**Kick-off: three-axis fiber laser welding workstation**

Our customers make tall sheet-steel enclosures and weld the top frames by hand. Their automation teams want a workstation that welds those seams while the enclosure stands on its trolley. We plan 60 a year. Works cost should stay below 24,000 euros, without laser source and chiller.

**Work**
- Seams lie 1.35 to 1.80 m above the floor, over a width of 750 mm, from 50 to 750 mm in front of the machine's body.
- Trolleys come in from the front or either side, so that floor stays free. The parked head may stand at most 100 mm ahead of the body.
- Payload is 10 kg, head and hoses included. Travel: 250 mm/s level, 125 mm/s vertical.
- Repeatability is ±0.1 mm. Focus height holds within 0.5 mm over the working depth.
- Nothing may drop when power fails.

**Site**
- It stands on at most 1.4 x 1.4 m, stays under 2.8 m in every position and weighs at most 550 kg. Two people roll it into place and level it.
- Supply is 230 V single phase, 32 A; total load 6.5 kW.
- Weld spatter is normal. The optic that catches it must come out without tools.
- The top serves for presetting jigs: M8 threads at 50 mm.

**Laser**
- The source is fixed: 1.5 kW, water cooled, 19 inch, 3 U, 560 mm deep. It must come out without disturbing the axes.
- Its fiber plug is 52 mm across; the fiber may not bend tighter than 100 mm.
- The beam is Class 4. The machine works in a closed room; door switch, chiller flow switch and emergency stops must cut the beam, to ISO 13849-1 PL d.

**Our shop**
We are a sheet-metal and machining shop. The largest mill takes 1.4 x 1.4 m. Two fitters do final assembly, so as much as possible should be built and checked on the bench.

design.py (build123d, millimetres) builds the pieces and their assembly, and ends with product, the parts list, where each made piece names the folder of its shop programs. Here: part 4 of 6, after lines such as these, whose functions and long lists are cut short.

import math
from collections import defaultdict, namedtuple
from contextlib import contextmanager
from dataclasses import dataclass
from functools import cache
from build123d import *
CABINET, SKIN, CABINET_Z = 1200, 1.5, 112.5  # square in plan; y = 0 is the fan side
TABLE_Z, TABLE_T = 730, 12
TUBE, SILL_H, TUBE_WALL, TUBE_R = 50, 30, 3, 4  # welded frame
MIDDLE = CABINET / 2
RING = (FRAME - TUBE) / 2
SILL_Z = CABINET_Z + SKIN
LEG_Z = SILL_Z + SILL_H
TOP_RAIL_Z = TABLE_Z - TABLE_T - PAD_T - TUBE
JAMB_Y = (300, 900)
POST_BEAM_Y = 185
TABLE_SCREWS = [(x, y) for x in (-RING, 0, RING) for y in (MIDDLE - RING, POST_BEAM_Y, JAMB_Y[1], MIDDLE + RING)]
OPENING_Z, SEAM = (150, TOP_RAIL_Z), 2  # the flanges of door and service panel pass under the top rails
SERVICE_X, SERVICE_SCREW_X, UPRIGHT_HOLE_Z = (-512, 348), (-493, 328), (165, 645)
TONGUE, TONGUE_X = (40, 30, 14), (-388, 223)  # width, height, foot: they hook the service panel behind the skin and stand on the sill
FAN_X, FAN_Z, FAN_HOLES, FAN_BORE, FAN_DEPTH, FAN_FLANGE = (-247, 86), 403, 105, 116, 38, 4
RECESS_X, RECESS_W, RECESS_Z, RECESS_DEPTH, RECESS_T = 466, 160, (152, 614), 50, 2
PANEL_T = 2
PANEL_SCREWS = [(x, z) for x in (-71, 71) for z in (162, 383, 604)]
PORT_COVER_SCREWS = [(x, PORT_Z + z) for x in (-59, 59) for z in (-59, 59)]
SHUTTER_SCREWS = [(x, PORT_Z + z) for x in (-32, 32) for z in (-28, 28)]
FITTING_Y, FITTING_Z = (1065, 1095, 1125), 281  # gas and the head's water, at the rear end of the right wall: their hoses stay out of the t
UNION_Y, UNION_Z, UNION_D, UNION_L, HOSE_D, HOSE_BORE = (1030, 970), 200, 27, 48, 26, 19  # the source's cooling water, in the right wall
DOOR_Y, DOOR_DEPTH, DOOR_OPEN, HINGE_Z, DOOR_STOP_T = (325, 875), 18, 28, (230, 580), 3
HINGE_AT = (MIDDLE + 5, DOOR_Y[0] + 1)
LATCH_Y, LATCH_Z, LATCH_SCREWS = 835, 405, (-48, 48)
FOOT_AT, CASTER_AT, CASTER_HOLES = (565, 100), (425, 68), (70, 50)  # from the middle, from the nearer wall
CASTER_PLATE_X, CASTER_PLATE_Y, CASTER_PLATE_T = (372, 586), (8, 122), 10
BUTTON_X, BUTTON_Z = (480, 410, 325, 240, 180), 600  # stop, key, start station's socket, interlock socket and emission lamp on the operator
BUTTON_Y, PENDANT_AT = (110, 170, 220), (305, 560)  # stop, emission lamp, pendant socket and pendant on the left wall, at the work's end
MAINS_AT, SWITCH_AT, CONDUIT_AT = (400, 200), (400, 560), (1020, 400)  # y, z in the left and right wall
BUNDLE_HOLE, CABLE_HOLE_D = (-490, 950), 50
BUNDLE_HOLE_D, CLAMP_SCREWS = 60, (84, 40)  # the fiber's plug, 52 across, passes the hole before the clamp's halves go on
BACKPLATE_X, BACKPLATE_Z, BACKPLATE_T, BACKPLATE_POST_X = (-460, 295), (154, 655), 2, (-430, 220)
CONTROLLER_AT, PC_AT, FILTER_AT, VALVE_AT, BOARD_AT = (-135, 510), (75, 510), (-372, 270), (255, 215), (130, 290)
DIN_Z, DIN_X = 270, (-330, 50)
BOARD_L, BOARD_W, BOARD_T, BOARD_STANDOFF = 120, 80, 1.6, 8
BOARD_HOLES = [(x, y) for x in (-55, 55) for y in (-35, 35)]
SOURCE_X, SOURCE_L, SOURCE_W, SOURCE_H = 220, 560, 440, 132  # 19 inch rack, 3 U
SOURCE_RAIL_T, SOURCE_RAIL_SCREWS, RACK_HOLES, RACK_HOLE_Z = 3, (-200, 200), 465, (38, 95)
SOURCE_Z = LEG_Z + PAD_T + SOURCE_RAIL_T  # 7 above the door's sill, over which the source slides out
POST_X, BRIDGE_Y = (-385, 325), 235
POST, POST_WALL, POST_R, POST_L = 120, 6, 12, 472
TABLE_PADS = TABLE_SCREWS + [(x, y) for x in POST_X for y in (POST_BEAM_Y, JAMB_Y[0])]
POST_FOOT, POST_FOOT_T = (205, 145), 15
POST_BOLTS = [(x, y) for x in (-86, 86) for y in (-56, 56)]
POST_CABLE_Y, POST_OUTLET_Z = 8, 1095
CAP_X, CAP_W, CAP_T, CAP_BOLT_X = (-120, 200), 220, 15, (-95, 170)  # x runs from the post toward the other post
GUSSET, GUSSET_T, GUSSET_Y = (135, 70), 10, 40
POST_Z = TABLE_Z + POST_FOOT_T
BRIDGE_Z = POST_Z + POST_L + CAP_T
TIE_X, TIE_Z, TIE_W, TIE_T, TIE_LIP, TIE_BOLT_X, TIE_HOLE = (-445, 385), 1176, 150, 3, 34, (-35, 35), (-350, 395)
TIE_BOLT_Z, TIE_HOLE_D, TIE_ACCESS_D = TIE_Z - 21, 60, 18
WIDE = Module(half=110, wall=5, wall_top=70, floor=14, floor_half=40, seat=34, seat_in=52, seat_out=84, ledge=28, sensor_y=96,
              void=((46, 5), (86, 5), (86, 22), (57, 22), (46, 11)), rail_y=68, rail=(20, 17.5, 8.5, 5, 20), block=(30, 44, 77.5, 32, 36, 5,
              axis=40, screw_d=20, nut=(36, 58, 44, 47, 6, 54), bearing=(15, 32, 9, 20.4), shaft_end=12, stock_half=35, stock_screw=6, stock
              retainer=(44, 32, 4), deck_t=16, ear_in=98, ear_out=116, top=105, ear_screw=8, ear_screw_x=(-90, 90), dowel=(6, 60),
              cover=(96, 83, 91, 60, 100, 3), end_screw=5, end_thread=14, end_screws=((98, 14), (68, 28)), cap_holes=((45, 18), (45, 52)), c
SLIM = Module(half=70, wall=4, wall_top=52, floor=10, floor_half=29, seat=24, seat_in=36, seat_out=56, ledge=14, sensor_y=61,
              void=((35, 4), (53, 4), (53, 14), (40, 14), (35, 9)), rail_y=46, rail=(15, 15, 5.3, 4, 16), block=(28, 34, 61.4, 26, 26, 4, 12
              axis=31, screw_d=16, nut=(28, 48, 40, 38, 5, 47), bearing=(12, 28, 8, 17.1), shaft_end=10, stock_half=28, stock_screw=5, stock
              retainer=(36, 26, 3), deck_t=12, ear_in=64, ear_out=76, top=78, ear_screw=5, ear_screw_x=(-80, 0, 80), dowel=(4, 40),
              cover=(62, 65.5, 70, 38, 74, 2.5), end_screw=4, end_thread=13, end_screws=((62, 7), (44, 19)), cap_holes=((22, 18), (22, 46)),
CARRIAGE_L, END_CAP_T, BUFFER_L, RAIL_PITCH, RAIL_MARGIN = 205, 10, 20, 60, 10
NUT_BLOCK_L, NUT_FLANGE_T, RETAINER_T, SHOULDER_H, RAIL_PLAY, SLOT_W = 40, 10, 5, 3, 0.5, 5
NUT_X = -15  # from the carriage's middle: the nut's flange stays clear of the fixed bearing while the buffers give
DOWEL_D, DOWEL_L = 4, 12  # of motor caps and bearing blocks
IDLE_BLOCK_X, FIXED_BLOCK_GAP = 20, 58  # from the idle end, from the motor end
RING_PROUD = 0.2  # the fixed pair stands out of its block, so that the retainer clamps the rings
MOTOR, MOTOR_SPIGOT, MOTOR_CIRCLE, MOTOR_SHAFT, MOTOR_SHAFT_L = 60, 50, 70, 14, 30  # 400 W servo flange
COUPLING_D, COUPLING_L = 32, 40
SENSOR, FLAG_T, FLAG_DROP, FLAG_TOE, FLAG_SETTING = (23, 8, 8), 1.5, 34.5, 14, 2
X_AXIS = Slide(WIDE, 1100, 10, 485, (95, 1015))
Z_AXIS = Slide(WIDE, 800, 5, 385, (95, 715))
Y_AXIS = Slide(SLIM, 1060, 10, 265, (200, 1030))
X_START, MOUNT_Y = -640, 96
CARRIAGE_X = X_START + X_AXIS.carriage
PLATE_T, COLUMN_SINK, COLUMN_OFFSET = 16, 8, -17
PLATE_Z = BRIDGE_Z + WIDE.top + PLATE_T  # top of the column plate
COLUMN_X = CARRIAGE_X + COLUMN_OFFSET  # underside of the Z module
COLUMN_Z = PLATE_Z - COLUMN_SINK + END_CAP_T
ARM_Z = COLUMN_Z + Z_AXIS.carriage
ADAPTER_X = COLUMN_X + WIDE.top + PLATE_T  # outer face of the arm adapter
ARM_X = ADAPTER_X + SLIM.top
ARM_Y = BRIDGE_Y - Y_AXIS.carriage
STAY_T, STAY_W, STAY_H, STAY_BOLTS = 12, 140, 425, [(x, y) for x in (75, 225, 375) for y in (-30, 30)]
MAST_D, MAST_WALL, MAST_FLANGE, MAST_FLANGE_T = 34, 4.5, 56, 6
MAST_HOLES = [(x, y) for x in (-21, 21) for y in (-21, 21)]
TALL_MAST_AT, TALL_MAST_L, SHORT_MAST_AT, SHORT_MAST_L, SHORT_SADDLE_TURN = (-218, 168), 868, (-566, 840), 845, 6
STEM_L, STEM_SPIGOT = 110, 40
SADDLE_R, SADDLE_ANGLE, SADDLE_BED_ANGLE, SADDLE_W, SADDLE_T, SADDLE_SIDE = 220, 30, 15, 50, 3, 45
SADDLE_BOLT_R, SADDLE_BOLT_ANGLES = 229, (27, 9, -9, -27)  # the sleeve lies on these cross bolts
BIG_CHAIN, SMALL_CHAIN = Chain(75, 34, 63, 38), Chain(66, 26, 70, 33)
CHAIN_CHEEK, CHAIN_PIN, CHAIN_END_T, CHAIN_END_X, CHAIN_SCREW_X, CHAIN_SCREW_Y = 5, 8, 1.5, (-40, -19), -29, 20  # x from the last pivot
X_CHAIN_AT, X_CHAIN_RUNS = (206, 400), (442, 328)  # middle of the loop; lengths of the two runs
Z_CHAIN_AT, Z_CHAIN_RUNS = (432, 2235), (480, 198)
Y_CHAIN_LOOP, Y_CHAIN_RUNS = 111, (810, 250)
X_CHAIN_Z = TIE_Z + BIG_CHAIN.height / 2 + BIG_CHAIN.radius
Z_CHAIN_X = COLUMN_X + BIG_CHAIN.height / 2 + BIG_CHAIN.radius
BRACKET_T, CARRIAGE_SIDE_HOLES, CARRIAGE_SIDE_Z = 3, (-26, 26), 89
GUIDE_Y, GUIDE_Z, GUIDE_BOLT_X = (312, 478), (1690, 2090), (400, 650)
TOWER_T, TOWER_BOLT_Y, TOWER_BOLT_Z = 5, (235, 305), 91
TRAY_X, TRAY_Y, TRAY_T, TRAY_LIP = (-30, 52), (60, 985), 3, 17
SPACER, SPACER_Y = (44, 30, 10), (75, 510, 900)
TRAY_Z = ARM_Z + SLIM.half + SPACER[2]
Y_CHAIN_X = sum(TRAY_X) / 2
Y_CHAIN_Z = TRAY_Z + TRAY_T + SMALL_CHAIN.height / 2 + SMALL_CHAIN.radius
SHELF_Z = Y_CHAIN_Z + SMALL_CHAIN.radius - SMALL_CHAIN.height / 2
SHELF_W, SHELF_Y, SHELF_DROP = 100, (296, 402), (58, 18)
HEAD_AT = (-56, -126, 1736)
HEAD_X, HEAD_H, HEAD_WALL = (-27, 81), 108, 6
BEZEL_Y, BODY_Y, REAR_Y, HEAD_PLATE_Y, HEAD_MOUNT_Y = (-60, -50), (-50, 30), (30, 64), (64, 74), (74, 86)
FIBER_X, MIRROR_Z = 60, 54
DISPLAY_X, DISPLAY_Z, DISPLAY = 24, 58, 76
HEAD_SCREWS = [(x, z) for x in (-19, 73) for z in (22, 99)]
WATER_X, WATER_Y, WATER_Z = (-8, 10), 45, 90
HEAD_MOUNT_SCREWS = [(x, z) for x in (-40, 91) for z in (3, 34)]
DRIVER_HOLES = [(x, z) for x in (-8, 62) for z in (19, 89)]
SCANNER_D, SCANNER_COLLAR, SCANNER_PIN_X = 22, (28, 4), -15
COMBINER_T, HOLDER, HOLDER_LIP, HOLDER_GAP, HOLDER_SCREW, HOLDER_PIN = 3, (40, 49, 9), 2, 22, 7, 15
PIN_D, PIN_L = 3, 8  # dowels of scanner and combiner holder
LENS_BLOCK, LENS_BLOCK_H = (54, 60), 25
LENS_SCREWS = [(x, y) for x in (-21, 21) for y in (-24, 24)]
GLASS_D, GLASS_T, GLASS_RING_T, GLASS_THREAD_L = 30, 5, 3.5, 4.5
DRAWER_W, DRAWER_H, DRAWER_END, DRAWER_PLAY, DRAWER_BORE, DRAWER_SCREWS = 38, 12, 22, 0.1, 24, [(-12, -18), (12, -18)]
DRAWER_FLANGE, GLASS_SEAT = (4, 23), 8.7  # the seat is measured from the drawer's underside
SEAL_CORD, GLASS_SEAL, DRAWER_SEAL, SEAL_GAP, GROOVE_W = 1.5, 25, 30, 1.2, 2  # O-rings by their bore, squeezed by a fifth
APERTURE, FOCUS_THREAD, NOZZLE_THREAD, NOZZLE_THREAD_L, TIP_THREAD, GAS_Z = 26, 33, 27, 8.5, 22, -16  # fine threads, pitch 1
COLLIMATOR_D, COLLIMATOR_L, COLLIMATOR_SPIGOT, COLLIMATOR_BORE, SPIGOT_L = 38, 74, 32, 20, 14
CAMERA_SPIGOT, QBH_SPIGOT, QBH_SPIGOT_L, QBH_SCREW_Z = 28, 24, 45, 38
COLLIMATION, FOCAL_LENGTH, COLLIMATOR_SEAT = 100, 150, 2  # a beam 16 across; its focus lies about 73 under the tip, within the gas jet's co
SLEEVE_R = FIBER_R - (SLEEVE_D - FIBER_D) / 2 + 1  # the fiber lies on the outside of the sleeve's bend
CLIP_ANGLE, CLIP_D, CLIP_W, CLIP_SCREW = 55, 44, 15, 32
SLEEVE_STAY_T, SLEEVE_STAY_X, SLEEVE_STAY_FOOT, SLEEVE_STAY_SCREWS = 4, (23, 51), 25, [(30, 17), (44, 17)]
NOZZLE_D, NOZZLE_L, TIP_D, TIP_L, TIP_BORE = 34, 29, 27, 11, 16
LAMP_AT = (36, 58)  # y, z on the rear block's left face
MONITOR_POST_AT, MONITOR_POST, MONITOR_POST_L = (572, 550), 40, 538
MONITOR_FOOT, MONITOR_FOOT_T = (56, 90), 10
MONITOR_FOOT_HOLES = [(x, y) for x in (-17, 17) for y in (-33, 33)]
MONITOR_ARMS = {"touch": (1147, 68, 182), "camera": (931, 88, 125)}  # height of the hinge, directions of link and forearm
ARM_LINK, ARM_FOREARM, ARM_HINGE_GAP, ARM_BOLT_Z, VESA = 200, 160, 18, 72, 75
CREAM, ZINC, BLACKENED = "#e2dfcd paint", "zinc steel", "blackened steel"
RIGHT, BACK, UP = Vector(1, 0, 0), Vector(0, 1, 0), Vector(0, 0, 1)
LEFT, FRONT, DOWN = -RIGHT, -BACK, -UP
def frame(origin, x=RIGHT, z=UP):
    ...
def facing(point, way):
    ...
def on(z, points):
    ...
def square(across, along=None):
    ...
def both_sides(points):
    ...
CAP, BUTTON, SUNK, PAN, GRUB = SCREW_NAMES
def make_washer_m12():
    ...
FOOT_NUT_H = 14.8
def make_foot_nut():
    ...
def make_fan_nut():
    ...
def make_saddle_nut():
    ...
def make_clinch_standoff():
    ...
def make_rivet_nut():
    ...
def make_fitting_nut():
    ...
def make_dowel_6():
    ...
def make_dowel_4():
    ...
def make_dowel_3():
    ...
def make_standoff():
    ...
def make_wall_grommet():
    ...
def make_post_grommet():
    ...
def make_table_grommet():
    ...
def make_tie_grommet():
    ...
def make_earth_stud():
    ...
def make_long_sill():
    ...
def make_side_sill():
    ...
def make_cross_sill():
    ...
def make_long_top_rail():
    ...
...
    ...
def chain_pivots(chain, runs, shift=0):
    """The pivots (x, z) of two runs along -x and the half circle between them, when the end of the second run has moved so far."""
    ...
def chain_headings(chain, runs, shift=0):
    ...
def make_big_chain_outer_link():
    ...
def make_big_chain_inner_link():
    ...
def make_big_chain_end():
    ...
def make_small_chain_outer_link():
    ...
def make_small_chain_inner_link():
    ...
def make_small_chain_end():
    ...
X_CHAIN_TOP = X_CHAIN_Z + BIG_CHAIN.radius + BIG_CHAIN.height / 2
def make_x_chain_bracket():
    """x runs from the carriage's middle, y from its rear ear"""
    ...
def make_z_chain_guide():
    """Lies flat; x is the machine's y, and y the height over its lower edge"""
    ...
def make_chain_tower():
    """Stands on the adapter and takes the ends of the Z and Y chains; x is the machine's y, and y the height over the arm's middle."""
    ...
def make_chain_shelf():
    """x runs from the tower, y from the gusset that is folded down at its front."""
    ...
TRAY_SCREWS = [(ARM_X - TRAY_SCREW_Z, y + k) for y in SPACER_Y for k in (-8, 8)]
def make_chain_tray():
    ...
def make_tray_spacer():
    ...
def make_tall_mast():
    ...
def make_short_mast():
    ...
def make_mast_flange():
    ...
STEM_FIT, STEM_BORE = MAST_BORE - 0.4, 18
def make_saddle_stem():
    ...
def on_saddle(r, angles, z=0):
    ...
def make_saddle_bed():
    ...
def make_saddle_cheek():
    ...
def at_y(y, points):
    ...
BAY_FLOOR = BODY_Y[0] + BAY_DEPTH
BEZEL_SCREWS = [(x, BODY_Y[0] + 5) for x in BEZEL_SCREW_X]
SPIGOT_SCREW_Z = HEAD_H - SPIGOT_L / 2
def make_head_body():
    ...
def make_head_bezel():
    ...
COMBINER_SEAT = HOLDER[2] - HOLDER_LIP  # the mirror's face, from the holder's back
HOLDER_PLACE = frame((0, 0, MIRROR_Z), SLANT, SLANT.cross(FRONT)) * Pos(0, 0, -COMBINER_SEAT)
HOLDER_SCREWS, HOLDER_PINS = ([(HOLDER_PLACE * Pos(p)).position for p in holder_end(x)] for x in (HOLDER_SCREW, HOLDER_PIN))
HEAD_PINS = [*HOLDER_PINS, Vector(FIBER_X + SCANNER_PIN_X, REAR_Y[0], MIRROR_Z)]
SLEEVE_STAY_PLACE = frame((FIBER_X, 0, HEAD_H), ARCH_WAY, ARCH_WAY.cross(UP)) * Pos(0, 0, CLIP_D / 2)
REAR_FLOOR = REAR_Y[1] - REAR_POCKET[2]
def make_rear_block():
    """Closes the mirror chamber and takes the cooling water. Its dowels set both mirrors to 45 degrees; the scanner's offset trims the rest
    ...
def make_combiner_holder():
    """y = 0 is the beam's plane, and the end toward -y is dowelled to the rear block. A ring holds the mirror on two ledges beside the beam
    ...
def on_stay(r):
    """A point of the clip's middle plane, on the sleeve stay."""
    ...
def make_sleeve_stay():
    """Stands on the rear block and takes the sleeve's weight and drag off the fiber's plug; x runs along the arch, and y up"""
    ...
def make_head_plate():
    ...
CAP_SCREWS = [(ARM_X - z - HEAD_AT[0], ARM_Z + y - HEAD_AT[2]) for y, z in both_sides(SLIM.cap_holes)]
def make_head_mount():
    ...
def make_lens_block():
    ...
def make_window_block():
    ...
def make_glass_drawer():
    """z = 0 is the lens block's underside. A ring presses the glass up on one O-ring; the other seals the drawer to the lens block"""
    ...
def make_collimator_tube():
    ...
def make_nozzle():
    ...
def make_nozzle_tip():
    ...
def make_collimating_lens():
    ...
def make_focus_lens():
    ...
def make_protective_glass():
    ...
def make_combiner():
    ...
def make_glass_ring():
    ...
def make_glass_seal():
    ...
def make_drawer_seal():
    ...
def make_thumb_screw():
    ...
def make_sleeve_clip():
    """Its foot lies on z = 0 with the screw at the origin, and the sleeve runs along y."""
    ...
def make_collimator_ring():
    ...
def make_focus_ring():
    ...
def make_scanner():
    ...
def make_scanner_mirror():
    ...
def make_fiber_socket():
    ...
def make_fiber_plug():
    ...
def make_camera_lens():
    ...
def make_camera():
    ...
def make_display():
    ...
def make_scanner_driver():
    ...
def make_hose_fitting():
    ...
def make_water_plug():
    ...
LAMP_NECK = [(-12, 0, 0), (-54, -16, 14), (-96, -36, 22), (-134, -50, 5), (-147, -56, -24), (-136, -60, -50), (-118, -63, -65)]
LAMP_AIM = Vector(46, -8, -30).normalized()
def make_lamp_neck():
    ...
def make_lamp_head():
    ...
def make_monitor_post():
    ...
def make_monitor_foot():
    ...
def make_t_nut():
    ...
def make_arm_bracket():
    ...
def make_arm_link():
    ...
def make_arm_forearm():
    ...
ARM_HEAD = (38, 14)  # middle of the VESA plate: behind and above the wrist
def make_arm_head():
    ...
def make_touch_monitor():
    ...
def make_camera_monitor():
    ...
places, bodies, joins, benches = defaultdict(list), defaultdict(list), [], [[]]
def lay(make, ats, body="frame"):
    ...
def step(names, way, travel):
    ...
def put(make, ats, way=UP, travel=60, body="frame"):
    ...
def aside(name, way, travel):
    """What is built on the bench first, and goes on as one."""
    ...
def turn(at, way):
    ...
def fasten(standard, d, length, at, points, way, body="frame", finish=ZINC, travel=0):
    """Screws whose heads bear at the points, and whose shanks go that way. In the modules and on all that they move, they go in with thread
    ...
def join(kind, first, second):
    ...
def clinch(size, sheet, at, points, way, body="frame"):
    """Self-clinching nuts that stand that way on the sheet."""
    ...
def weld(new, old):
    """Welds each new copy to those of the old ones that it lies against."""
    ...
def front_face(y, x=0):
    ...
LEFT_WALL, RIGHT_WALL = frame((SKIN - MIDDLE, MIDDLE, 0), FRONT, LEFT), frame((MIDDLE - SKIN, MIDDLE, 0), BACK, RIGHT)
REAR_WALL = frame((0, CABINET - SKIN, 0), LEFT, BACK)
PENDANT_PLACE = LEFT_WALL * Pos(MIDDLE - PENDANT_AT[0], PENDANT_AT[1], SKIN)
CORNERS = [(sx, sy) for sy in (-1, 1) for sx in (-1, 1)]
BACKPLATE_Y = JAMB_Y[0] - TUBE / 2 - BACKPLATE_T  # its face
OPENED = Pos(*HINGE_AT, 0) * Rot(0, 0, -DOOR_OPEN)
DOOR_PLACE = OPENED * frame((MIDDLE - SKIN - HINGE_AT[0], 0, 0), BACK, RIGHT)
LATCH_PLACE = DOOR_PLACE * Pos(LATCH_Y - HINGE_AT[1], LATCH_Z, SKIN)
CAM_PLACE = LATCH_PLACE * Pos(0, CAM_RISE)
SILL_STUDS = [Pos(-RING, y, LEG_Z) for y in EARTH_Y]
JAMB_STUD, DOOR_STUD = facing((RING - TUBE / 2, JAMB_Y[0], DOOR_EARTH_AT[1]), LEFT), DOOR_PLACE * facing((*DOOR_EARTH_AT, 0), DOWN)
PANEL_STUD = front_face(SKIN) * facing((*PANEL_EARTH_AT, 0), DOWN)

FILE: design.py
def build_cabinet():
    """MIG-welded tube frame; the skins are stitch welded to it."""
    along_y = Rot(0, 0, 90)
    tubes = put(make_long_sill, Pos(0, MIDDLE - RING, SILL_Z))
    tubes += weld(put(make_side_sill, [Pos(side * RING, MIDDLE, SILL_Z) * Rot(0, 0, side * 90) for side in (-1, 1)]), tubes)
    tubes += weld(put(make_long_sill, Pos(0, MIDDLE + RING, SILL_Z)), tubes)
    tubes += weld(put(make_cross_sill, [Pos(0, y, SILL_Z) for y in JAMB_Y]), tubes)
    legs = [(sx * RING, MIDDLE + sy * RING) for sx, sy in CORNERS] + [(RING, y) for y in JAMB_Y]
    tubes += weld(put(make_leg, [Pos(x, y, LEG_Z) for x, y in legs]), tubes)
    uprights = [(x, MIDDLE - RING) for x in SERVICE_SCREW_X] + [(x, JAMB_Y[0]) for x in BACKPLATE_POST_X]
    standing = weld(put(make_upright, [Pos(x, y, LEG_Z) for x, y in uprights]), tubes)
    tubes += standing
    weld(put(make_rail_pad, [Pos(SOURCE_X + x, y, LEG_Z) for x in SOURCE_RAIL_SCREWS for y in JAMB_Y]), tubes)
    tubes += weld(put(make_long_top_rail, [Pos(0, MIDDLE + side * RING, TOP_RAIL_Z) for side in (-1, 1)]), tubes)
    tubes += weld(put(make_short_top_rail, [Pos(side * RING, MIDDLE, TOP_RAIL_Z) * along_y for side in (-1, 1)]), tubes)
    tubes += weld(put(make_short_top_rail, [Pos(0, y, TOP_RAIL_Z) for y in (POST_BEAM_Y, *JAMB_Y)]), tubes)
    weld(put(make_table_pad, [Pos(x, y, TOP_RAIL_Z + TUBE) for x, y in TABLE_PADS]), tubes)
    plates = [frame((0, MIDDLE + sy * (MIDDLE - CASTER_AT[1]), SILL_Z - CASTER_PLATE_T * (sx != sy)), RIGHT * sx, UP * -sx * sy) for sx, sy in CORNERS]
    weld(put(make_caster_plate, plates, DOWN), tubes)
    weld(put(make_door_stop, frame((MIDDLE - DOOR_DEPTH, DOOR_Y[1], LATCH_Z + 20), FRONT, LEFT), FRONT, 30), tubes)
    weld(put(make_earth_stud, SILL_STUDS, UP, 20) + put(make_earth_stud, JAMB_STUD, LEFT, 20), tubes)
    weld(put(make_floor_sheet, Pos(0, MIDDLE, CABINET_Z), DOWN), tubes)
    with aside("front wall", FRONT, 100):
        front = put(make_front_skin, front_face(SKIN))
        at = front_face(RECESS_DEPTH + RECESS_T, RECESS_X)
        clinch(4, weld(put(make_recess_box, at, BACK), front), at, on(0, PANEL_SCREWS), DOWN)
    weld(front, tubes)
    weld(put(make_left_skin, LEFT_WALL, LEFT), tubes)
    right = weld(put(make_right_skin, RIGHT_WALL, RIGHT), tubes)
    weld(put(make_rear_skin, REAR_WALL, BACK), tubes)
    hinges = [Pos(*HINGE_AT, z) for z in HINGE_Z]
    pins = lay(make_hinge_pin_leaf, hinges)
    sockets = lay(make_hinge_socket_leaf, [OPENED * Pos(0, 0, z) for z in HINGE_Z], "door")
    step(pins + sockets, RIGHT, 40)
    join("weld", pins, right)
    with aside("door leaf", turn(OPENED, BACK), 60):
        leaf = put(make_door, DOOR_PLACE, body="door")
        join("weld", put(make_earth_stud, DOOR_STUD, turn(OPENED, LEFT), 30, "door"), leaf)
    join("weld", sockets, leaf)
    step(lay(make_door_latch, LATCH_PLACE, "door") + lay(make_latch_cam, CAM_PLACE, "latch"), turn(OPENED, RIGHT), 40)
    fasten(PAN, 4, 6, LATCH_PLACE, [(0, k, -SKIN) for k in LATCH_SCREWS], UP, "door")
    seats = [(tube, (x, y - TUBE / 2, z)) for tube, (x, y) in zip(standing, uprights) for z in UPRIGHT_HOLE_Z if y == JAMB_Y[0] or z == UPRIGHT_HOLE_Z[1]]
    join("crimp", put(make_rivet_nut, [facing(seat, FRONT) for _, seat in seats], FRONT, 20), [tube for tube, _ in seats])

    under = SILL_Z - CASTER_PLATE_T
    for sx, sy in CORNERS:
        at = Pos(sx * CASTER_AT[0], MIDDLE + sy * (MIDDLE - CASTER_AT[1]), under)
        step(lay(make_caster_top, at) + lay(make_caster_fork, at * along_y) + lay(make_caster_wheel, at * along_y), DOWN, 30)
        fasten(CAP, 8, 12, at, on(-3, square(*CASTER_HOLES)), UP)
    for k, (sx, sy) in enumerate(CORNERS):
        at = Pos(sx * FOOT_AT[0], MIDDLE + sy * (MIDDLE - FOOT_AT[1]), 0)
        with aside(f"foot {k + 1}", DOWN, 40):
            step(lay(make_levelling_foot, at) + lay(make_foot_pad, at), UP, 0)
            put(make_foot_nut, at * Pos(0, 0, under - FOOT_NUT_H), UP, 60)


def build_electrics():
    for side in (0, 180):
        at = Pos(SOURCE_X, MIDDLE, SOURCE_Z - SOURCE_RAIL_T) * Rot(0, 0, side)
        front = -1 if side else 1
        with aside(f"source rail {side // 180 + 1}", turn(at, BACK), 80):
            lug = [(front * (SOURCE_LUG - SOURCE_RAIL_T), -RACK_HOLES / 2, SOURCE_RAIL_T + z) for z in RACK_HOLE_Z]
            clinch(6, put(make_source_rail, at), at, lug, LEFT * front)
        for x in SOURCE_RAIL_SCREWS:
            fasten(BUTTON, 8, 12, at, [(x, RACK_Y, SOURCE_RAIL_T)], DOWN)
            benches[-1][-1]["path"] = [[0, 0, 200], list(turn(at, BACK) * 200), [0, 0, 600]]
    at = Pos(SOURCE_X, MIDDLE, SOURCE_Z)
    put(make_laser_source, at, UP, 700)  # for service it slides out through the wide-open door
    fasten(BUTTON, 6, 12, at, [(SOURCE_LUG + 3, side * RACK_HOLES / 2, z) for side in (-1, 1) for z in RACK_HOLE_Z], LEFT)

    for make, y in zip((make_stop_button, make_emission_lamp, make_pendant_socket), BUTTON_Y):
        put(make, LEFT_WALL * Pos(MIDDLE - y, BUTTON_Z, SKIN), LEFT, 40)
    put(make_button_nut, [LEFT_WALL * Pos(MIDDLE - y, BUTTON_Z, -6) for y in BUTTON_Y], RIGHT, 60)
    benches[-1][-1]["path"] = [list(RIGHT * 200), list(FRONT * 300)]

    face = front_face(BACKPLATE_Y)
    with aside("backplate", FRONT, 320):
        back = front_face(BACKPLATE_Y + BACKPLATE_T)
        plate = put(make_backplate, back)
        clinch(4, plate, back, [(x + a, z + b, 0) for (x, z), pattern in BACKPLATE_UNITS for a, b in pattern], DOWN)
        join("press", put(make_clinch_standoff, [back * Pos(BOARD_AT[0] + x, BOARD_AT[1] + z) for x, z in BOARD_HOLES], BACK, 14), plate)
        units = [make_servo_drive] * 3 + [make_motion_controller, make_control_pc, make_mains_filter, make_gas_valve, make_earth_bar, make_wiring_duct, make_din_rail]
        for make, (spot, pattern) in zip(units, BACKPLATE_UNITS):
            unit = put(make, face * Pos(*spot), FRONT, 30)
            fasten(PAN, 4, 8, face * Pos(*spot), on(1 if make is make_din_rail else 2, pattern), DOWN)
        for make, x, _, _ in DIN_UNITS:
            join("snap", put(make, face * Pos(x, DIN_Z), FRONT, 30), unit)
        at = face * Pos(*BOARD_AT)
        put(make_relay_board, at * Pos(0, 0, BOARD_STANDOFF), FRONT, 30)
        fasten(PAN, 3, 6, at, on(BOARD_STANDOFF + BOARD_T, BOARD_HOLES), DOWN)
    fasten(BUTTON, 5, 12, face, on(0, BACKPLATE_SCREWS), DOWN)

    for make, x in zip((make_stop_button, make_key_switch, make_station_socket, make_interlock_socket, make_emission_lamp), BUTTON_X):
        put(make, REAR_WALL * Pos(-x, BUTTON_Z, SKIN), BACK, 40)
    put(make_button_nut, [REAR_WALL * Pos(-x, BUTTON_Z, -6) for x in BUTTON_X], FRONT, 110)
    join("magnet", put(make_pendant, PENDANT_PLACE, LEFT, 20), ["Left skin-1"])
    at = LEFT_WALL * Pos(MIDDLE - SWITCH_AT[0], SWITCH_AT[1])
    put(make_main_switch, at, RIGHT, 110)
    put(make_switch_handle, at * Pos(0, 0, SKIN), LEFT, 20)
    put(make_mains_gland, LEFT_WALL * Pos(MIDDLE - MAINS_AT[0], MAINS_AT[1], SKIN), LEFT, 20)
    put(make_gland_nut, LEFT_WALL * Pos(MIDDLE - MAINS_AT[0], MAINS_AT[1], -6), RIGHT, 110)
    put(make_wall_grommet, RIGHT_WALL * Pos(CONDUIT_AT[0] - MIDDLE, CONDUIT_AT[1], SKIN) * Rot(180, 0, 0), RIGHT, 10)
    put(make_hose_union, [RIGHT_WALL * Pos(y - MIDDLE, UNION_Z, SKIN) for y in UNION_Y], RIGHT, 60)
    put(make_union_nut, [RIGHT_WALL * Pos(y - MIDDLE, UNION_Z, -8) for y in UNION_Y], LEFT, 60)
    put(make_bulkhead_fitting, [RIGHT_WALL * Pos(y - MIDDLE, FITTING_Z, SKIN) for y in FITTING_Y], RIGHT, 20)
    put(make_fitting_nut, [RIGHT_WALL * Pos(y - MIDDLE, FITTING_Z, -6) for y in FITTING_Y], LEFT, 60)

    at = front_face(RECESS_DEPTH, RECESS_X)
    with aside("connector panel", FRONT, 80):
        clinch(4, put(make_connector_panel, at), at, on(0, PORT_COVER_SCREWS), DOWN)
        with aside("port cover", FRONT, 20):
            put(make_port_cover, at * Pos(0, 0, PANEL_T))
            clinch(4, put(make_port_shutter, at, BACK, 10), at, on(0, SHUTTER_SCREWS), DOWN)
            fasten(PAN, 4, 6, at, on(2 * PANEL_T, SHUTTER_SCREWS), DOWN)
        fasten(PAN, 4, 6, at, on(2 * PANEL_T, PORT_COVER_SCREWS), DOWN)
    fasten(PAN, 4, 6, at, on(PANEL_T, PANEL_SCREWS), DOWN)

    at = front_face(SKIN)
    with aside("service panel", FRONT, 80):
        panel = put(make_service_panel, at)
        tongues = put(make_panel_tongue, [at * Pos(x, LEG_Z, -SKIN) for x in TONGUE_X], BACK, 20)  # spot welds
        join("weld", tongues + put(make_earth_stud, PANEL_STUD, BACK, 20), panel)
        for x in FAN_X:
            fan = at * Pos(x, FAN_Z)
            step(lay(make_fan_frame, fan) + lay(make_fan_rotor, fan), BACK, 20)
            put(make_fan_guard, fan * Pos(0, 0, SKIN), FRONT, 20)
            fasten(PAN, 4, 16, fan, on(SKIN + 3, square(FAN_HOLES)), DOWN)
            for a, b in square(FAN_HOLES):
                put(make_fan_nut, fan * facing((a, b, -FAN_FLANGE), DOWN), BACK, 12)
                benches[-1][-1]["path"] = [[0, 12, 0], [math.copysign(30, a), 0, 0], [0, 60, 0]]
    benches[-1][-1].update(turn={"at": [0, SKIN, OPENING_Z[0]], "axis": [1, 0, 0], "angle": 8}, path=[[0, 0, 10], [0, -80, 0]])  # hooked in below, then swung shut
    fasten(PAN, 5, 12, at, [(x, UPRIGHT_HOLE_Z[1], SKIN) for x in SERVICE_SCREW_X], DOWN)


# Along the top-hat rail: unit, its place, and the height and depth of its terminals
DIN_UNITS = [(make_main_breaker, -312, 32, 58), (make_terminal_block, -267, 20, 32), (make_source_breaker, -231, 32, 58), (make_drive_breaker, -213, 32, 58),
             (make_control_breaker, -195, 32, 58), (make_contactor, -162, 31, 74), (make_contactor, -115, 31, 74), (make_safety_relay, -79, 41, 100),
             (make_power_supply, -30, 54, 102), (make_fuse_block, 27, 27, 42)]


def build_bridge():
    put(make_table_plate, Pos(0, 0, TABLE_Z - TABLE_T))
    fasten(SUNK, 8, 20, Pos(0, 0, TABLE_Z), on(0, TABLE_SCREWS), DOWN)
    put(make_table_grommet, [facing((x, BRIDGE_Y + POST_CABLE_Y, TABLE_Z), DOWN) for x in POST_X], UP, 20)
    at = Pos(*BUNDLE_HOLE, TABLE_Z)
    put(make_bundle_clamp, [at, at * Rot(0, 0, 180)])
    fasten(CAP, 5, 16, at, on(5, square(*CLAMP_SCREWS)), DOWN)
    for x, inward, name in zip(POST_X, (0, 180), ("left post", "right post")):
        at = Pos(x, BRIDGE_Y, TABLE_Z)
        top = Pos(x, BRIDGE_Y, POST_Z + POST_L) * Rot(0, 0, inward)
        with aside(name, UP, 60):  # fillet welds; foot and cap are then faced, both posts to one height
            foot = put(make_post_foot, at)
            post = weld(put(make_post, at * Pos(0, 0, POST_FOOT_T)), foot)
            cap = weld(put(make_post_cap, top), post)
            weld(put(make_post_gusset, [top * frame((POST / 2, side * GUSSET_Y + GUSSET_T / 2, 0), RIGHT, FRONT) for side in (-1, 1)], turn(top, RIGHT), 160), post + cap)
        put(make_post_grommet, facing((x, BRIDGE_Y + POST / 2, POST_OUTLET_Z), FRONT), BACK, 12)
        put(make_washer_m12, [at * Pos(a, b, POST_FOOT_T) for a, b in POST_BOLTS], UP, 20)
        fasten(CAP, 12, 30, at, on(POST_FOOT_T + 2.5, POST_BOLTS), DOWN)
    back = BRIDGE_Y + POST / 2
    with aside("tie", BACK, 60):
        chain_nuts(put(make_tie, Pos(0, back, TIE_Z - TIE_T)), "x", 0, TIE_T)
        put(make_tie_grommet, facing((*TIE_HOLE, TIE_Z), DOWN), UP, 12)
    fasten(CAP, 6, 10, Pos(0, back + TIE_T, TIE_BOLT_Z), [(x + a, 0, 0) for x in POST_X for a in TIE_BOLT_X], FRONT)


X_PLACE = Pos(X_START, BRIDGE_Y, BRIDGE_Z)
Z_PLACE = frame((COLUMN_X, BRIDGE_Y, COLUMN_Z), UP, RIGHT)
Y_PLACE = frame((ARM_X, ARM_Y, ARM_Z), BACK, LEFT)
drive_trains = {}


def build_module(name, a, at, own, shared, motor, plug_side, fixed, moving):
    """One linear module. own: the pieces cut to its length; shared: those of its size."""
    make_base, make_cover, make_rail, make_block, make_spindle, make_nut = own
    (make_idle_cap, make_motor_cap, make_carriage, make_nut_block, make_bearing_block, make_retainer, make_fixed_inner, make_fixed_outer,
     make_floating_inner, make_floating_outer, make_locknut, make_circlip, make_coupling, make_buffer) = shared
    m, turning, ahead, up = a.module, name + " screw", turn(at, RIGHT), turn(at, UP)
    slide = at * Pos(a.carriage, 0, 0)
    on_axis = lambda x: at * frame((x, 0, m.axis), BACK, RIGHT)
    _, clip, seat, _, shoulder, lock, _, _ = journal_ends(a)

    bed = put(make_base, at, body=fixed)
    join("press", put(make_dowel_4, [at * Pos(x, y, m.floor - DOWEL_L / 2) for x, y in stock_dowels(m, a.stocks)], up, 80, fixed), bed)
    join("press", put(make_dowel_4, [at * facing(Vector(p) + LEFT * DOWEL_L / 2, RIGHT) for p in cap_dowels(a)], ahead, 20, fixed), bed)
    put(make_axis_sensor, [at * Pos(x, m.sensor_y, m.ledge) for x in a.sensors], up, 80, fixed)
    fasten(CAP, 3, 8, at, on(m.ledge + 4, sensor_screws(a)), DOWN, fixed)
    for side in (-1, 1):  # the blocks are run on after the rail is screwed down
        rails = lay(make_rail, at * Pos(0, side * m.rail_y, m.seat), fixed)
        blocks = lay(make_block, [slide * Pos(x, side * m.rail_y, m.seat) * Rot(0, 0, 180 * (x < 0)) for x in (-m.block[7], m.block[7])], moving)
        step(rails, up, 60)
        fasten(CAP, *m.rail[3:], at, [(x, side * m.rail_y, m.seat + m.rail[1] - m.rail[2]) for x in a.rail_holes], DOWN, fixed)
        step(blocks[:1], -ahead, a.carriage + 60)
        step(blocks[1:], ahead, a.length - a.carriage + 60)

    with aside(name + " spindle", up, 100):
        flange_at = on_axis(a.carriage + NUT_X + NUT_BLOCK_L / 2)
        screw, nuts = lay(make_spindle, on_axis(0), turning), lay(make_nut, flange_at, moving)
        step(screw + nuts, up, 0)
        put(make_nut_block, on_axis(a.carriage + NUT_X - NUT_BLOCK_L / 2), -ahead, a.carriage + 40, moving)
        fasten(CAP, m.nut[4], 20, flange_at, on(NUT_FLANGE_T, flange_screws(m)), DOWN, moving)
        put(make_bearing_block, on_axis(lock - RING_PROUD - m.stock_l), ahead, 100, fixed)
        for x in (shoulder, shoulder + m.bearing[2]):
            inner, outer = lay(make_fixed_inner, on_axis(x), turning), lay(make_fixed_outer, on_axis(x), fixed)
            step(inner + outer, ahead, 70)
            join("press", inner, screw)  # k5 journal; the outer rings slip into their H7 seat
        put(make_retainer, on_axis(lock), ahead, 50, fixed)
        fasten(CAP, m.retainer[2], 12, on_axis(lock), on(RETAINER_T, square(m.retainer[1])), DOWN, fixed)
        put(make_locknut, on_axis(lock), ahead, 50, turning)
        put(make_bearing_block, on_axis(IDLE_BLOCK_X + m.stock_l) * Rot(0, 180, 0), -ahead, 50, fixed)
        inner, outer = lay(make_floating_inner, on_axis(seat), turning), lay(make_floating_outer, on_axis(seat), fixed)
        step(inner + outer, -ahead, 30)
        join("press", inner, screw)  # the outer ring slides in its seat
        join("snap", put(make_circlip, on_axis(clip), -ahead, 20, turning), screw)
    fasten(CAP, m.stock_screw, 50 if m is WIDE else 40, at, on(m.deck - 2 - STOCK_SINK, stock_screws(a)), DOWN, fixed)

    with aside(name + " carriage", up, 60):
        deck = put(make_carriage, slide, body=moving)
        pins = put(make_dowel_6 if m is WIDE else make_dowel_4, [slide * Pos(x, y, m.top - 1.5 * m.dowel[0]) for x, y in ear_dowels(m)], up, 20, moving)
        join("press", pins, deck)
    fasten(CAP, *m.block[5:7], slide, on(m.deck_top - m.block[5] - 0.5, block_screws(m)), DOWN, moving)
    fasten(CAP, m.stock_screw, 20 if m is WIDE else 16, slide, on(m.deck_top - m.stock_screw - 0.5, nut_block_screws(m, NUT_X)), DOWN, moving)
    put(make_sensor_flag, slide * frame(flag_screws(m)[0], BACK, RIGHT), ahead, 20, moving)
    benches[-1][-1]["path"] = [list(ahead * 20), list(up * 60)]
    fasten(CAP, 3, 6, slide * Pos(FLAG_T, 0, 0), flag_screws(m), LEFT, moving)

    coupling_copy = put(make_coupling, on_axis(a.length - 2 - COUPLING_L), ahead, 60, turning)
    buffers = []
    for make, cap, way, end in ((make_idle_cap, at * frame((0, 0, 0), FRONT, LEFT), -ahead, "idle"), (make_motor_cap, at * frame((a.length, 0, 0), BACK, RIGHT), ahead, "motor")):
        with aside(f"{name} {end} cap", way, 40):
            put(make, cap, body=fixed)
            buffers.append(put(make_buffer, [cap * facing(p, DOWN) for p in on(0, buffer_points(m))], -way, 12, fixed)[0])
        fasten(CAP, m.end_screw, 16, cap, on(END_CAP_T - m.end_screw - 0.5, both_sides(m.end_screws)), DOWN, fixed)
    flange_at = at * frame((a.length + END_CAP_T, 0, m.axis), FRONT * plug_side, LEFT)
    stator, rotor = lay(motor[0], flange_at, fixed), lay(motor[1], flange_at, turning)
    step(stator + rotor, ahead, 50)
    fasten(CAP, 5, 16, flange_at, on(-7, square(MOTOR_CIRCLE / math.sqrt(2))), UP, fixed)
    join("clamp", screw + rotor, coupling_copy)
    put(make_cover, at, up, 60, fixed)
    fasten(BUTTON, 4, 10, at, cover_screws(a), DOWN, fixed)
    drive_trains[name] = {"motor": stator + rotor, "spindle": screw + nuts, "buffers": buffers, "carriage": deck[0], "flange": flange_at}


X_PIECES = (make_x_base, make_x_cover, make_x_rail, make_x_guide_block, make_x_ball_screw, make_x_ball_nut)
Z_PIECES = (make_z_base, make_z_cover, make_z_rail, make_z_guide_block, make_z_ball_screw, make_z_ball_nut)
Y_PIECES = (make_y_base, make_y_cover, make_y_rail, make_y_guide_block, make_y_ball_screw, make_y_ball_nut)
WIDE_PIECES = (make_wide_idle_cap, make_wide_motor_cap, make_wide_carriage, make_wide_nut_block, make_wide_bearing_block, make_wide_retainer, make_wide_fixed_inner,
               make_wide_fixed_outer, make_wide_floating_inner, make_wide_floating_outer, make_wide_locknut, make_wide_circlip, make_wide_coupling, make_wide_buffer)
SLIM_PIECES = (make_slim_idle_cap, make_slim_motor_cap, make_slim_carriage, make_slim_nut_block, make_slim_bearing_block, make_slim_retainer, make_slim_fixed_inner,
               make_slim_fixed_outer, make_slim_floating_inner, make_slim_floating_outer, make_slim_locknut, make_slim_circlip, make_slim_coupling, make_slim_buffer)


def build_axes():
    servo_motor, braked_motor = (make_servo_stator, make_servo_rotor), (make_brake_servo_stator, make_brake_servo_rotor)
    with aside("X module", UP, 60):
        build_module("x", X_AXIS, X_PLACE, X_PIECES, WIDE_PIECES, servo_motor, 1, "frame", "column")
    fasten(CAP, 8, 30, X_PLACE, on(-CAP_T, X_MOUNT), UP)

    plate = Pos(CARRIAGE_X, BRIDGE_Y, PLATE_Z - PLATE_T)
    with aside("column", UP, 60):
        build_module("z", Z_AXIS, Z_PLACE, Z_PIECES, WIDE_PIECES, braked_motor, -1, "column", "lift")
        put(make_column_plate, plate, DOWN, 40, "column")
        fasten(SUNK, 6, 16, plate, on(0, column_points(both_sides(WIDE.cap_holes))), UP, "column")
        with aside("stay", LEFT, 120):  # fillet welds
            stay = put(make_column_stay, frame((COLUMN_X - STAY_T, BRIDGE_Y, PLATE_Z), BACK, RIGHT), body="column")
            weld(put(make_column_rib, frame((COLUMN_X - STAY_T, BRIDGE_Y - STAY_T / 2, PLATE_Z), LEFT, BACK), LEFT, 40, "column"), stay)
        fasten(CAP, 8, 25, Z_PLACE, on(-STAY_T, STAY_BOLTS), UP, "column")
        fasten(CAP, 6, 20, plate, on(6.5, STAY_FOOT), UP, "column")
    for point in on(PLATE_T, ear_screws(WIDE)):
        fasten(CAP, 8, 30, plate, [point], DOWN, "column", travel=50)

    adapter = Z_PLACE * Pos(Z_AXIS.carriage, 0, WIDE.top)
    with aside("arm", RIGHT, 60):
        build_module("y", Y_AXIS, Y_PLACE, Y_PIECES, SLIM_PIECES, servo_motor, -1, "ram", "lift")
        put(make_arm_adapter, adapter, LEFT, 40, "lift")
        fasten(CAP, SLIM.ear_screw, 20, adapter, on(6, adapter_points(ear_screws(SLIM))), UP, "lift")
    fasten(CAP, 8, 30, adapter, on(PLATE_T, ear_screws(WIDE)), DOWN, "lift")


Run = namedtuple("Run", "at chain runs ends sense")  # ends: the bodies that hold it; sense: how its second end moves with the axis
CHAINS = {"x": Run(Pos(*X_CHAIN_AT, X_CHAIN_Z), BIG_CHAIN, X_CHAIN_RUNS, ("frame", "column"), 1),
          "z": Run(frame((Z_CHAIN_X, *Z_CHAIN_AT), UP, RIGHT), BIG_CHAIN, Z_CHAIN_RUNS, ("column", "lift"), 1),
          "y": Run(frame((Y_CHAIN_X, Y_CHAIN_LOOP, Y_CHAIN_Z), FRONT, UP), SMALL_CHAIN, Y_CHAIN_RUNS, ("ram", "lift"), -1)}

def chain_links(name):
    """Each link's body and place; the first and the last one are locked in their brackets."""
    at, chain, runs, ends, _ = CHAINS[name]
    links = [at * Pos(x, 0, z) * Rot(0, -heading, 0) for (x, z), heading in zip(chain_pivots(chain, runs), chain_headings(chain, runs))]
    return list(zip([ends[0], *(f"{name} chain {k}" for k in range(1, len(links)))], links))


def chain_brackets(name):
    """Place and body of both end brackets. On X both feet lie outside the loop; on Z and Y the second one lies inside."""
    at, chain, runs, ends, _ = CHAINS[name]
    return list(zip((at * Pos(-runs[0], 0, -chain.radius), at * Pos(-runs[1], 0, chain.radius) * Rot(180 * (name == "x"), 0, 0)), ends))


def chain_nuts(sheet, name, end, t):
    place, body = chain_brackets(name)[end]
    clinch(5, sheet, place, on(-CHAINS[name].chain.height / 2 - t, chain_screws(0)), DOWN, body)


def put_chain(name, way, travel):
    """The chain comes linked, with its end brackets, whose combs hold the cables."""
    chain, brackets = CHAINS[name].chain, chain_brackets(name)
    *make_link, make_end = ((make_big_chain_outer_link, make_big_chain_inner_link, make_big_chain_end) if chain is BIG_CHAIN else
                            (make_small_chain_outer_link, make_small_chain_inner_link, make_small_chain_end))
    copies = [lay(make_end, *bracket) for bracket in brackets] + [lay(make_link[k % 2], place, body) for k, (body, place) in enumerate(chain_links(name))]
    step(sum(copies, []), way, travel)
    for place, body in brackets:
        fasten(BUTTON, 5, 8, place, on(CHAIN_END_T - chain.height / 2, chain_screws(0)), DOWN, body, travel=40)


def build_chains():
    with aside("X chain bracket", BACK, 60):
        chain_nuts(put(make_x_chain_bracket, Pos(CARRIAGE_X, BRIDGE_Y + WIDE.ear_out, X_CHAIN_TOP), body="column"), "x", 1, BRACKET_T)
    fasten(CAP, 5, 12, X_PLACE * Pos(X_AXIS.carriage, 0, 0), [(x, WIDE.ear_out + BRACKET_T, CARRIAGE_SIDE_Z) for x in CARRIAGE_SIDE_HOLES], FRONT, "column")
    put_chain("x", RIGHT, 120)

    with aside("Z chain guide", LEFT, 60):
        chain_nuts(put(make_z_chain_guide, frame((COLUMN_X - BRACKET_T, 0, GUIDE_Z[0]), BACK, RIGHT), body="column"), "z", 0, BRACKET_T)
    fasten(CAP, 8, 16, Z_PLACE, on(-BRACKET_T, GUIDE_BOLTS), UP, "column")
    with aside("chain tower", RIGHT, 60):
        at = frame((ADAPTER_X, 0, ARM_Z), BACK, RIGHT)
        tower = put(make_chain_tower, at, body="lift")
        shelf = weld(put(make_chain_shelf, Pos(ADAPTER_X + TOWER_T, SHELF_Y[0], SHELF_Z - BRACKET_T), RIGHT, 40, "lift"), tower)
        chain_nuts(shelf, "y", 1, BRACKET_T)
    fasten(CAP, 6, 20, at, [(y, TOWER_BOLT_Z, TOWER_T) for y in TOWER_BOLT_Y], DOWN, "lift")
    put_chain("z", UP, 700)

    put(make_tray_spacer, [Pos(ARM_X - TRAY_SCREW_Z, y, ARM_Z + SLIM.half) for y in SPACER_Y], UP, 20, "ram")
    with aside("chain tray", RIGHT, 100):
        chain_nuts(put(make_chain_tray, Pos(0, 0, TRAY_Z), body="ram"), "y", 0, TRAY_T)
    fasten(SUNK, 4, 20, Pos(0, 0, TRAY_Z + TRAY_T), on(0, TRAY_SCREWS), DOWN, "ram")
    put_chain("y", FRONT, 1000)


saddles = {}


def build_masts():
    for name, make, spot, length, angle, body in (("tall", make_tall_mast, (*TALL_MAST_AT, PLATE_Z), TALL_MAST_L, 0, "column"),
                                                  ("short", make_short_mast, (*SHORT_MAST_AT, TABLE_Z), SHORT_MAST_L, SHORT_SADDLE_TURN, "frame")):
        at = Pos(*spot)
        top = at * Pos(0, 0, MAST_FLANGE_T + length)
        with aside(name + " mast", UP, 60):
            foot = put(make_mast_flange, at, body=body)
            weld(put(make, at * Pos(0, 0, MAST_FLANGE_T), body=body), foot)
        fasten(CAP, 5, 16, at, on(MAST_FLANGE_T, MAST_HOLES), DOWN, body)
        saddles[name] = crown = top * Rot(0, 0, angle) * frame((0, 0, STEM_L + SADDLE_R - math.sqrt(SADDLE_R ** 2 - (MAST_D / 2) ** 2)), BACK, RIGHT)
        with aside(name + " saddle", UP, 60):
            stem = put(make_saddle_stem, top, body=body)
            bed = put(make_saddle_bed, crown, body=body)
            cheeks = put(make_saddle_cheek, crown * Pos(0, 0, SADDLE_W / 2), turn(crown, UP), 20, body)
            cheeks += put(make_saddle_cheek, crown * Pos(0, 0, -SADDLE_W / 2 - SADDLE_T), turn(crown, DOWN), 20, body)
            join("weld", stem + cheeks, bed)
            outside = SADDLE_W / 2 + SADDLE_T
            fasten(CAP, 5, 65, crown, on_saddle(SADDLE_BOLT_R, SADDLE_BOLT_ANGLES, outside), DOWN, body)
            put(make_saddle_nut, [crown * facing(p, DOWN) for p in on_saddle(SADDLE_BOLT_R, SADDLE_BOLT_ANGLES, -outside)], turn(crown, DOWN), 14, body)
        fasten(GRUB, 5, 6, top, [(0, STEM_FIT / 2 + 6, -STEM_SPIGOT / 2)], FRONT, body)


monitor_arms = {}


def build_monitors():
    at = Pos(*MONITOR_POST_AT, TABLE_Z)
    with aside("monitor post", UP, 60):
        put(make_monitor_foot, at)
        put(make_monitor_post, at * Pos(0, 0, MONITOR_FOOT_T))
        fasten(SUNK, 8, 25, at, [(0, 0, 0)], UP)
    fasten(CAP, 6, 20, at, on(MONITOR_FOOT_T, MONITOR_FOOT_HOLES), DOWN)
    x, y = MONITOR_POST_AT[0] + MONITOR_POST / 2, MONITOR_POST_AT[1]
    for name, make in (("camera", make_camera_monitor), ("touch", make_touch_monitor)):
        z, first, second = MONITOR_ARMS[name]
        for k in (-ARM_BOLT_Z, ARM_BOLT_Z):
            put(make_t_nut, frame((x - 4, y, z + k), BACK, RIGHT), UP, TABLE_Z + MONITOR_POST_L + 30 - z - k)
        hinge = Pos(x + ARM_HINGE_GAP, y, z)
        elbow = hinge * Rot(0, 0, first) * Pos(ARM_LINK, 0) * Rot(0, 0, second - first)
        wrist = Pos((elbow * Pos(ARM_FOREARM, 0)).position)
        links = ["frame", *(f"{name} monitor {joint}" for joint in ("shoulder", "elbow", "wrist"))]
        parts = zip((make_arm_bracket, make_arm_link, make_arm_forearm, make_arm_head), (hinge, hinge * Rot(0, 0, first), elbow, wrist), links)
        copies = step([lay(*part)[0] for part in parts], RIGHT, 40)
        fasten(BUTTON, 6, 14, Pos(x + 5, y, z), [(0, 0, -ARM_BOLT_Z), (0, 0, ARM_BOLT_Z)], LEFT)
        back = wrist * frame((0, *ARM_HEAD), RIGHT, FRONT)
        put(make, back, BACK, 40, links[-1])
        fasten(PAN, 4, 10, back, on(3, square(VESA)), DOWN, links[-1])
        monitor_arms[name] = {"links": links, "copies": copies, "pivots": [at.position for at in (hinge, elbow, wrist)], "back": back}


HEAD = Pos(*HEAD_AT)
FIBER_TOP = HEAD * Pos(FIBER_X, 0, HEAD_H + COLLIMATOR_L)


def build_head():
    ram = {"body": "ram"}
    put(make_head_mount, HEAD, FRONT, 40, **ram)
    fasten(CAP, 5, 16, HEAD, at_y(HEAD_MOUNT_Y[0] + 5.5, CAP_SCREWS), BACK, **ram)
    with aside("head", FRONT, 100):
        put(make_head_body, HEAD, **ram)
        with aside("rear block", BACK, 80):
            rear = put(make_rear_block, HEAD, **ram)
            join("press", put(make_dowel_3, [HEAD * facing(p + FRONT * PIN_L / 2, BACK) for p in HEAD_PINS], FRONT, 12, **ram), rear)
            with aside("combiner", FRONT, 60):
                at = HEAD * HOLDER_PLACE
                put(make_combiner_holder, at, **ram)
                put(make_combiner, at * Pos(0, 0, COMBINER_SEAT - COMBINER_T), turn(at, DOWN), 12, **ram)
                put(make_glass_ring, at * Pos(0, 0, COMBINER_SEAT - COMBINER_T - GLASS_RING_T), turn(at, DOWN), 12, **ram)
            fasten(CAP, 3, 16, HEAD, [(p.X, REAR_FLOOR, p.Z) for p in HOLDER_SCREWS], FRONT, **ram)
            at = HEAD * Pos(FIBER_X, 0, MIRROR_Z)
            step(lay(make_scanner, at, "ram") + lay(make_scanner_mirror, at * Rot(0, -45, 0), "ram"), FRONT, 70)
            fasten(GRUB, 4, 10, at, [(SCANNER_D / 2 - 0.01 + 10, REAR_Y[0] + 6, 0)], LEFT, **ram)
            put(make_water_plug, HEAD * facing((HEAD_X[0], WATER_Y, WATER_Z), LEFT), LEFT, 10, **ram)
            put(make_hose_fitting, [HEAD * Pos(x, WATER_Y, HEAD_H) for x in WATER_X], UP, 10, **ram)
        put(make_head_plate, HEAD, BACK, 20, **ram)
        fasten(CAP, 5, 45, HEAD, at_y(HEAD_PLATE_Y[1] - 5.5, HEAD_SCREWS), FRONT, **ram)

        bay = HEAD * front_face(BAY_FLOOR)
        put(make_standoff, [bay * Pos(x, z) for x, z in DRIVER_HOLES], FRONT, 30, **ram)
        put(make_scanner_driver, bay * Pos(0, 0, BOARD_STANDOFF), FRONT, 30, **ram)
        fasten(PAN, 3, 6, bay, on(BOARD_STANDOFF + BOARD_T, DRIVER_HOLES), DOWN, **ram)
        bezel = put(make_head_bezel, HEAD, FRONT, 30, **ram)
        join("glue", put(make_display, HEAD * front_face(BEZEL_Y[0] + 0.5) * Pos(DISPLAY_X, DISPLAY_Z), FRONT, 20, **ram), bezel)
        fasten(SUNK, 3, 12, HEAD, on(HEAD_H, BEZEL_SCREWS), DOWN, **ram)
        fasten(SUNK, 3, 12, HEAD, on(0, BEZEL_SCREWS), UP, **ram)

        with aside("lens block", DOWN, 20):
            put(make_lens_block, HEAD, **ram)
            put(make_focus_lens, HEAD * Pos(0, 0, -16), UP, 30, **ram)
            put(make_focus_ring, HEAD * Pos(0, 0, -11), UP, 30, **ram)
        low = HEAD * Pos(0, 0, -LENS_BLOCK_H)
        put(make_window_block, low, DOWN, 20, **ram)
        fasten(CAP, 4, 50, low, on(7 - LENS_BLOCK_H, LENS_SCREWS), UP, **ram)
        with aside("drawer", LEFT, 60):
            put(make_glass_drawer, low, **ram)
            seat = low * Pos(0, 0, GLASS_SEAT - DRAWER_H)
            put(make_glass_seal, seat * Pos(0, 0, SEAL_GAP / 2), DOWN, 30, **ram)
            put(make_protective_glass, seat * Pos(0, 0, -GLASS_T), DOWN, 30, **ram)
            put(make_glass_ring, seat * Pos(0, 0, -GLASS_T - GLASS_RING_T), DOWN, 30, **ram)
            put(make_drawer_seal, low * Pos(0, 0, -SEAL_GAP / 2), UP, 10, **ram)
        put(make_thumb_screw, [low * facing((-LENS_BLOCK[0] / 2 - DRAWER_FLANGE[0], y, z), LEFT) for y, z in DRAWER_SCREWS], LEFT, 12, **ram)
        put(make_hose_fitting, low * facing((0, LENS_BLOCK[1] / 2, GAS_Z), BACK), BACK, 10, **ram)
        put(make_nozzle, low * Pos(0, 0, -LENS_BLOCK_H), DOWN, 20, **ram)
        put(make_nozzle_tip, low * Pos(0, 0, -LENS_BLOCK_H - NOZZLE_L), DOWN, 20, **ram)

        at = HEAD * SLEEVE_STAY_PLACE
        put(make_sleeve_stay, at, UP, 20, **ram)
        fasten(CAP, 5, 12, at, [(x, SLEEVE_STAY_T, z) for x, z in SLEEVE_STAY_SCREWS], FRONT, **ram)
        screw, middle = Vector(on_stay(SLEEVE_R - CLIP_SCREW)), Vector(on_stay(SLEEVE_R))
        clip = at * frame(screw, middle - screw, DOWN)
        put(make_sleeve_clip, clip, turn(clip, UP), 20, **ram)
        fasten(BUTTON, 5, 8, clip, [(0, 0, 2)], DOWN, **ram)

        at = HEAD * Pos(FIBER_X, 0, HEAD_H)
        with aside("collimator", UP, 30):
            put(make_collimator_tube, at, **ram)
            put(make_collimating_lens, at * facing((0, 0, COLLIMATOR_SEAT), DOWN), DOWN, 30, **ram)
            put(make_collimator_ring, at * facing((0, 0, COLLIMATOR_SEAT - 5), DOWN), DOWN, 30, **ram)
        fasten(GRUB, 4, 5, HEAD, [(FIBER_X + COLLIMATOR_SPIGOT / 2 - 0.02 + 5, 0, SPIGOT_SCREW_Z)], LEFT, **ram)
        step(lay(make_fiber_socket, FIBER_TOP, "ram") + lay(make_fiber_plug, FIBER_TOP, "ram"), UP, 60)
        fasten(GRUB, 4, 6, at, [(0, 0.02 - QBH_SPIGOT / 2 - 6, QBH_SCREW_Z)], BACK, **ram)
        with aside("camera", UP, 30):  # screwed together, then turned square before the set screw is tightened
            put(make_camera_lens, HEAD * Pos(0, 0, HEAD_H), **ram)
            put(make_camera, HEAD * Pos(0, 0, HEAD_H + 70), UP, 20, **ram)
        fasten(GRUB, 4, 10, HEAD, [(0.02 - CAMERA_SPIGOT / 2 - 10, 0, SPIGOT_SCREW_Z)], RIGHT, **ram)
    fasten(CAP, 6, 20, HEAD, at_y(HEAD_PLATE_Y[0], HEAD_MOUNT_SCREWS), BACK, finish=BLACKENED, **ram)
    at = HEAD * Pos(HEAD_X[0], *LAMP_AT)
    step(lay(make_lamp_neck, at, "ram") + lay(make_lamp_head, at * facing(LAMP_NECK[-1], LAMP_AIM), "ram"), LEFT, 10)


# ================================================================ cables and hoses
ORANGE, GREEN, BLACK, GREY, BLUE, CLEAR = "#e8672c plastic", "#4c9a3c plastic", "black rubber", "light grey plastic", "#2f5fb0 plastic", "#dfe4e2 plastic"
EARTH = "green-yellow plastic"


def of(body, *points):
    return [(body, Vector(p)) for p in points]


def stop_at(body, point, way):
    return [body, [round(v, 1) for v in point], [round(v, 3) for v in way.normalized()]]


def laid(d, finish, points, radius=0):
    """A cable along straight lines, with a bend of that radius, or of four diameters, at each corner where there is room."""
    through = [stop_at(*points[0], points[1][1] - points[0][1])]
    for k, ((_, a), (body, b), (_, c)) in enumerate(zip(points, points[1:], points[2:])):
        back, on_way = b - a, c - b
        room = min(back.length * (0.49 if k else 0.95), on_way.length * (0.49 if k < len(points) - 3 else 0.95))
        reach = min((radius or 4 * d) * math.tan(math.radians(back.get_angle(on_way) / 2)), room)
        ends = [(b - back.normalized() * reach, back), (b + on_way.normalized() * reach, on_way)] if reach > 1 and "chain" not in body else [(b, c - a)]
        through += [stop_at(body, *end) for end in ends]
    return {"d": d, "finish": finish, "through": [*through, stop_at(*points[-1], points[-1][1] - points[-2][1])]}


def hanging(d, finish, points, first=None, last=None):
    """A cable in a smooth curve through the points."""
    ways = [(points[min(k + 1, len(points) - 1)][1] - p).normalized() + (p - points[max(k - 1, 0)][1]).normalized() if 0 < k < len(points) - 1 else None for k, (_, p) in enumerate(points)]
    ways[0], ways[-1] = first or points[1][1] - points[0][1], last or points[-1][1] - points[-2][1]
    return {"d": d, "finish": finish, "through": [stop_at(*point, way) for point, way in zip(points, ways)]}


def in_chain(name, lane):
    """From the first bracket through every link to the second."""
    at, chain, runs, ends, _ = CHAINS[name]
    mouths = [(body, (at * Pos(CHAIN_END_X[0] - run, lane, side * chain.radius)).position) for body, run, side in zip(ends, runs, (-1, 1))]
    return [mouths[0], *((body, (place * Pos(chain.pitch / 2, lane, 0)).position) for body, place in chain_links(name)), mouths[1]]


def on_panel(x, z, depth):
    return Vector(x, BACKPLATE_Y - depth, z)


def up_the_post(start, x, k):
    """From a plug on the backplate up a post and out of its back; k is the cable's place in the bunch."""
    a, b = 13 * math.cos(k * math.pi / 3), 13 * math.sin(k * math.pi / 3)
    front, top, y = 80 - 3 * k, 618 + 5 * k, BRIDGE_Y + POST_CABLE_Y + b
    return of("frame", start, (start.X, front, start.Z), (start.X, front, top), (x + a, 150, top), (x + a, y, top), (x + a, y, POST_OUTLET_Z - b), (x + a, 335, POST_OUTLET_Z - b))
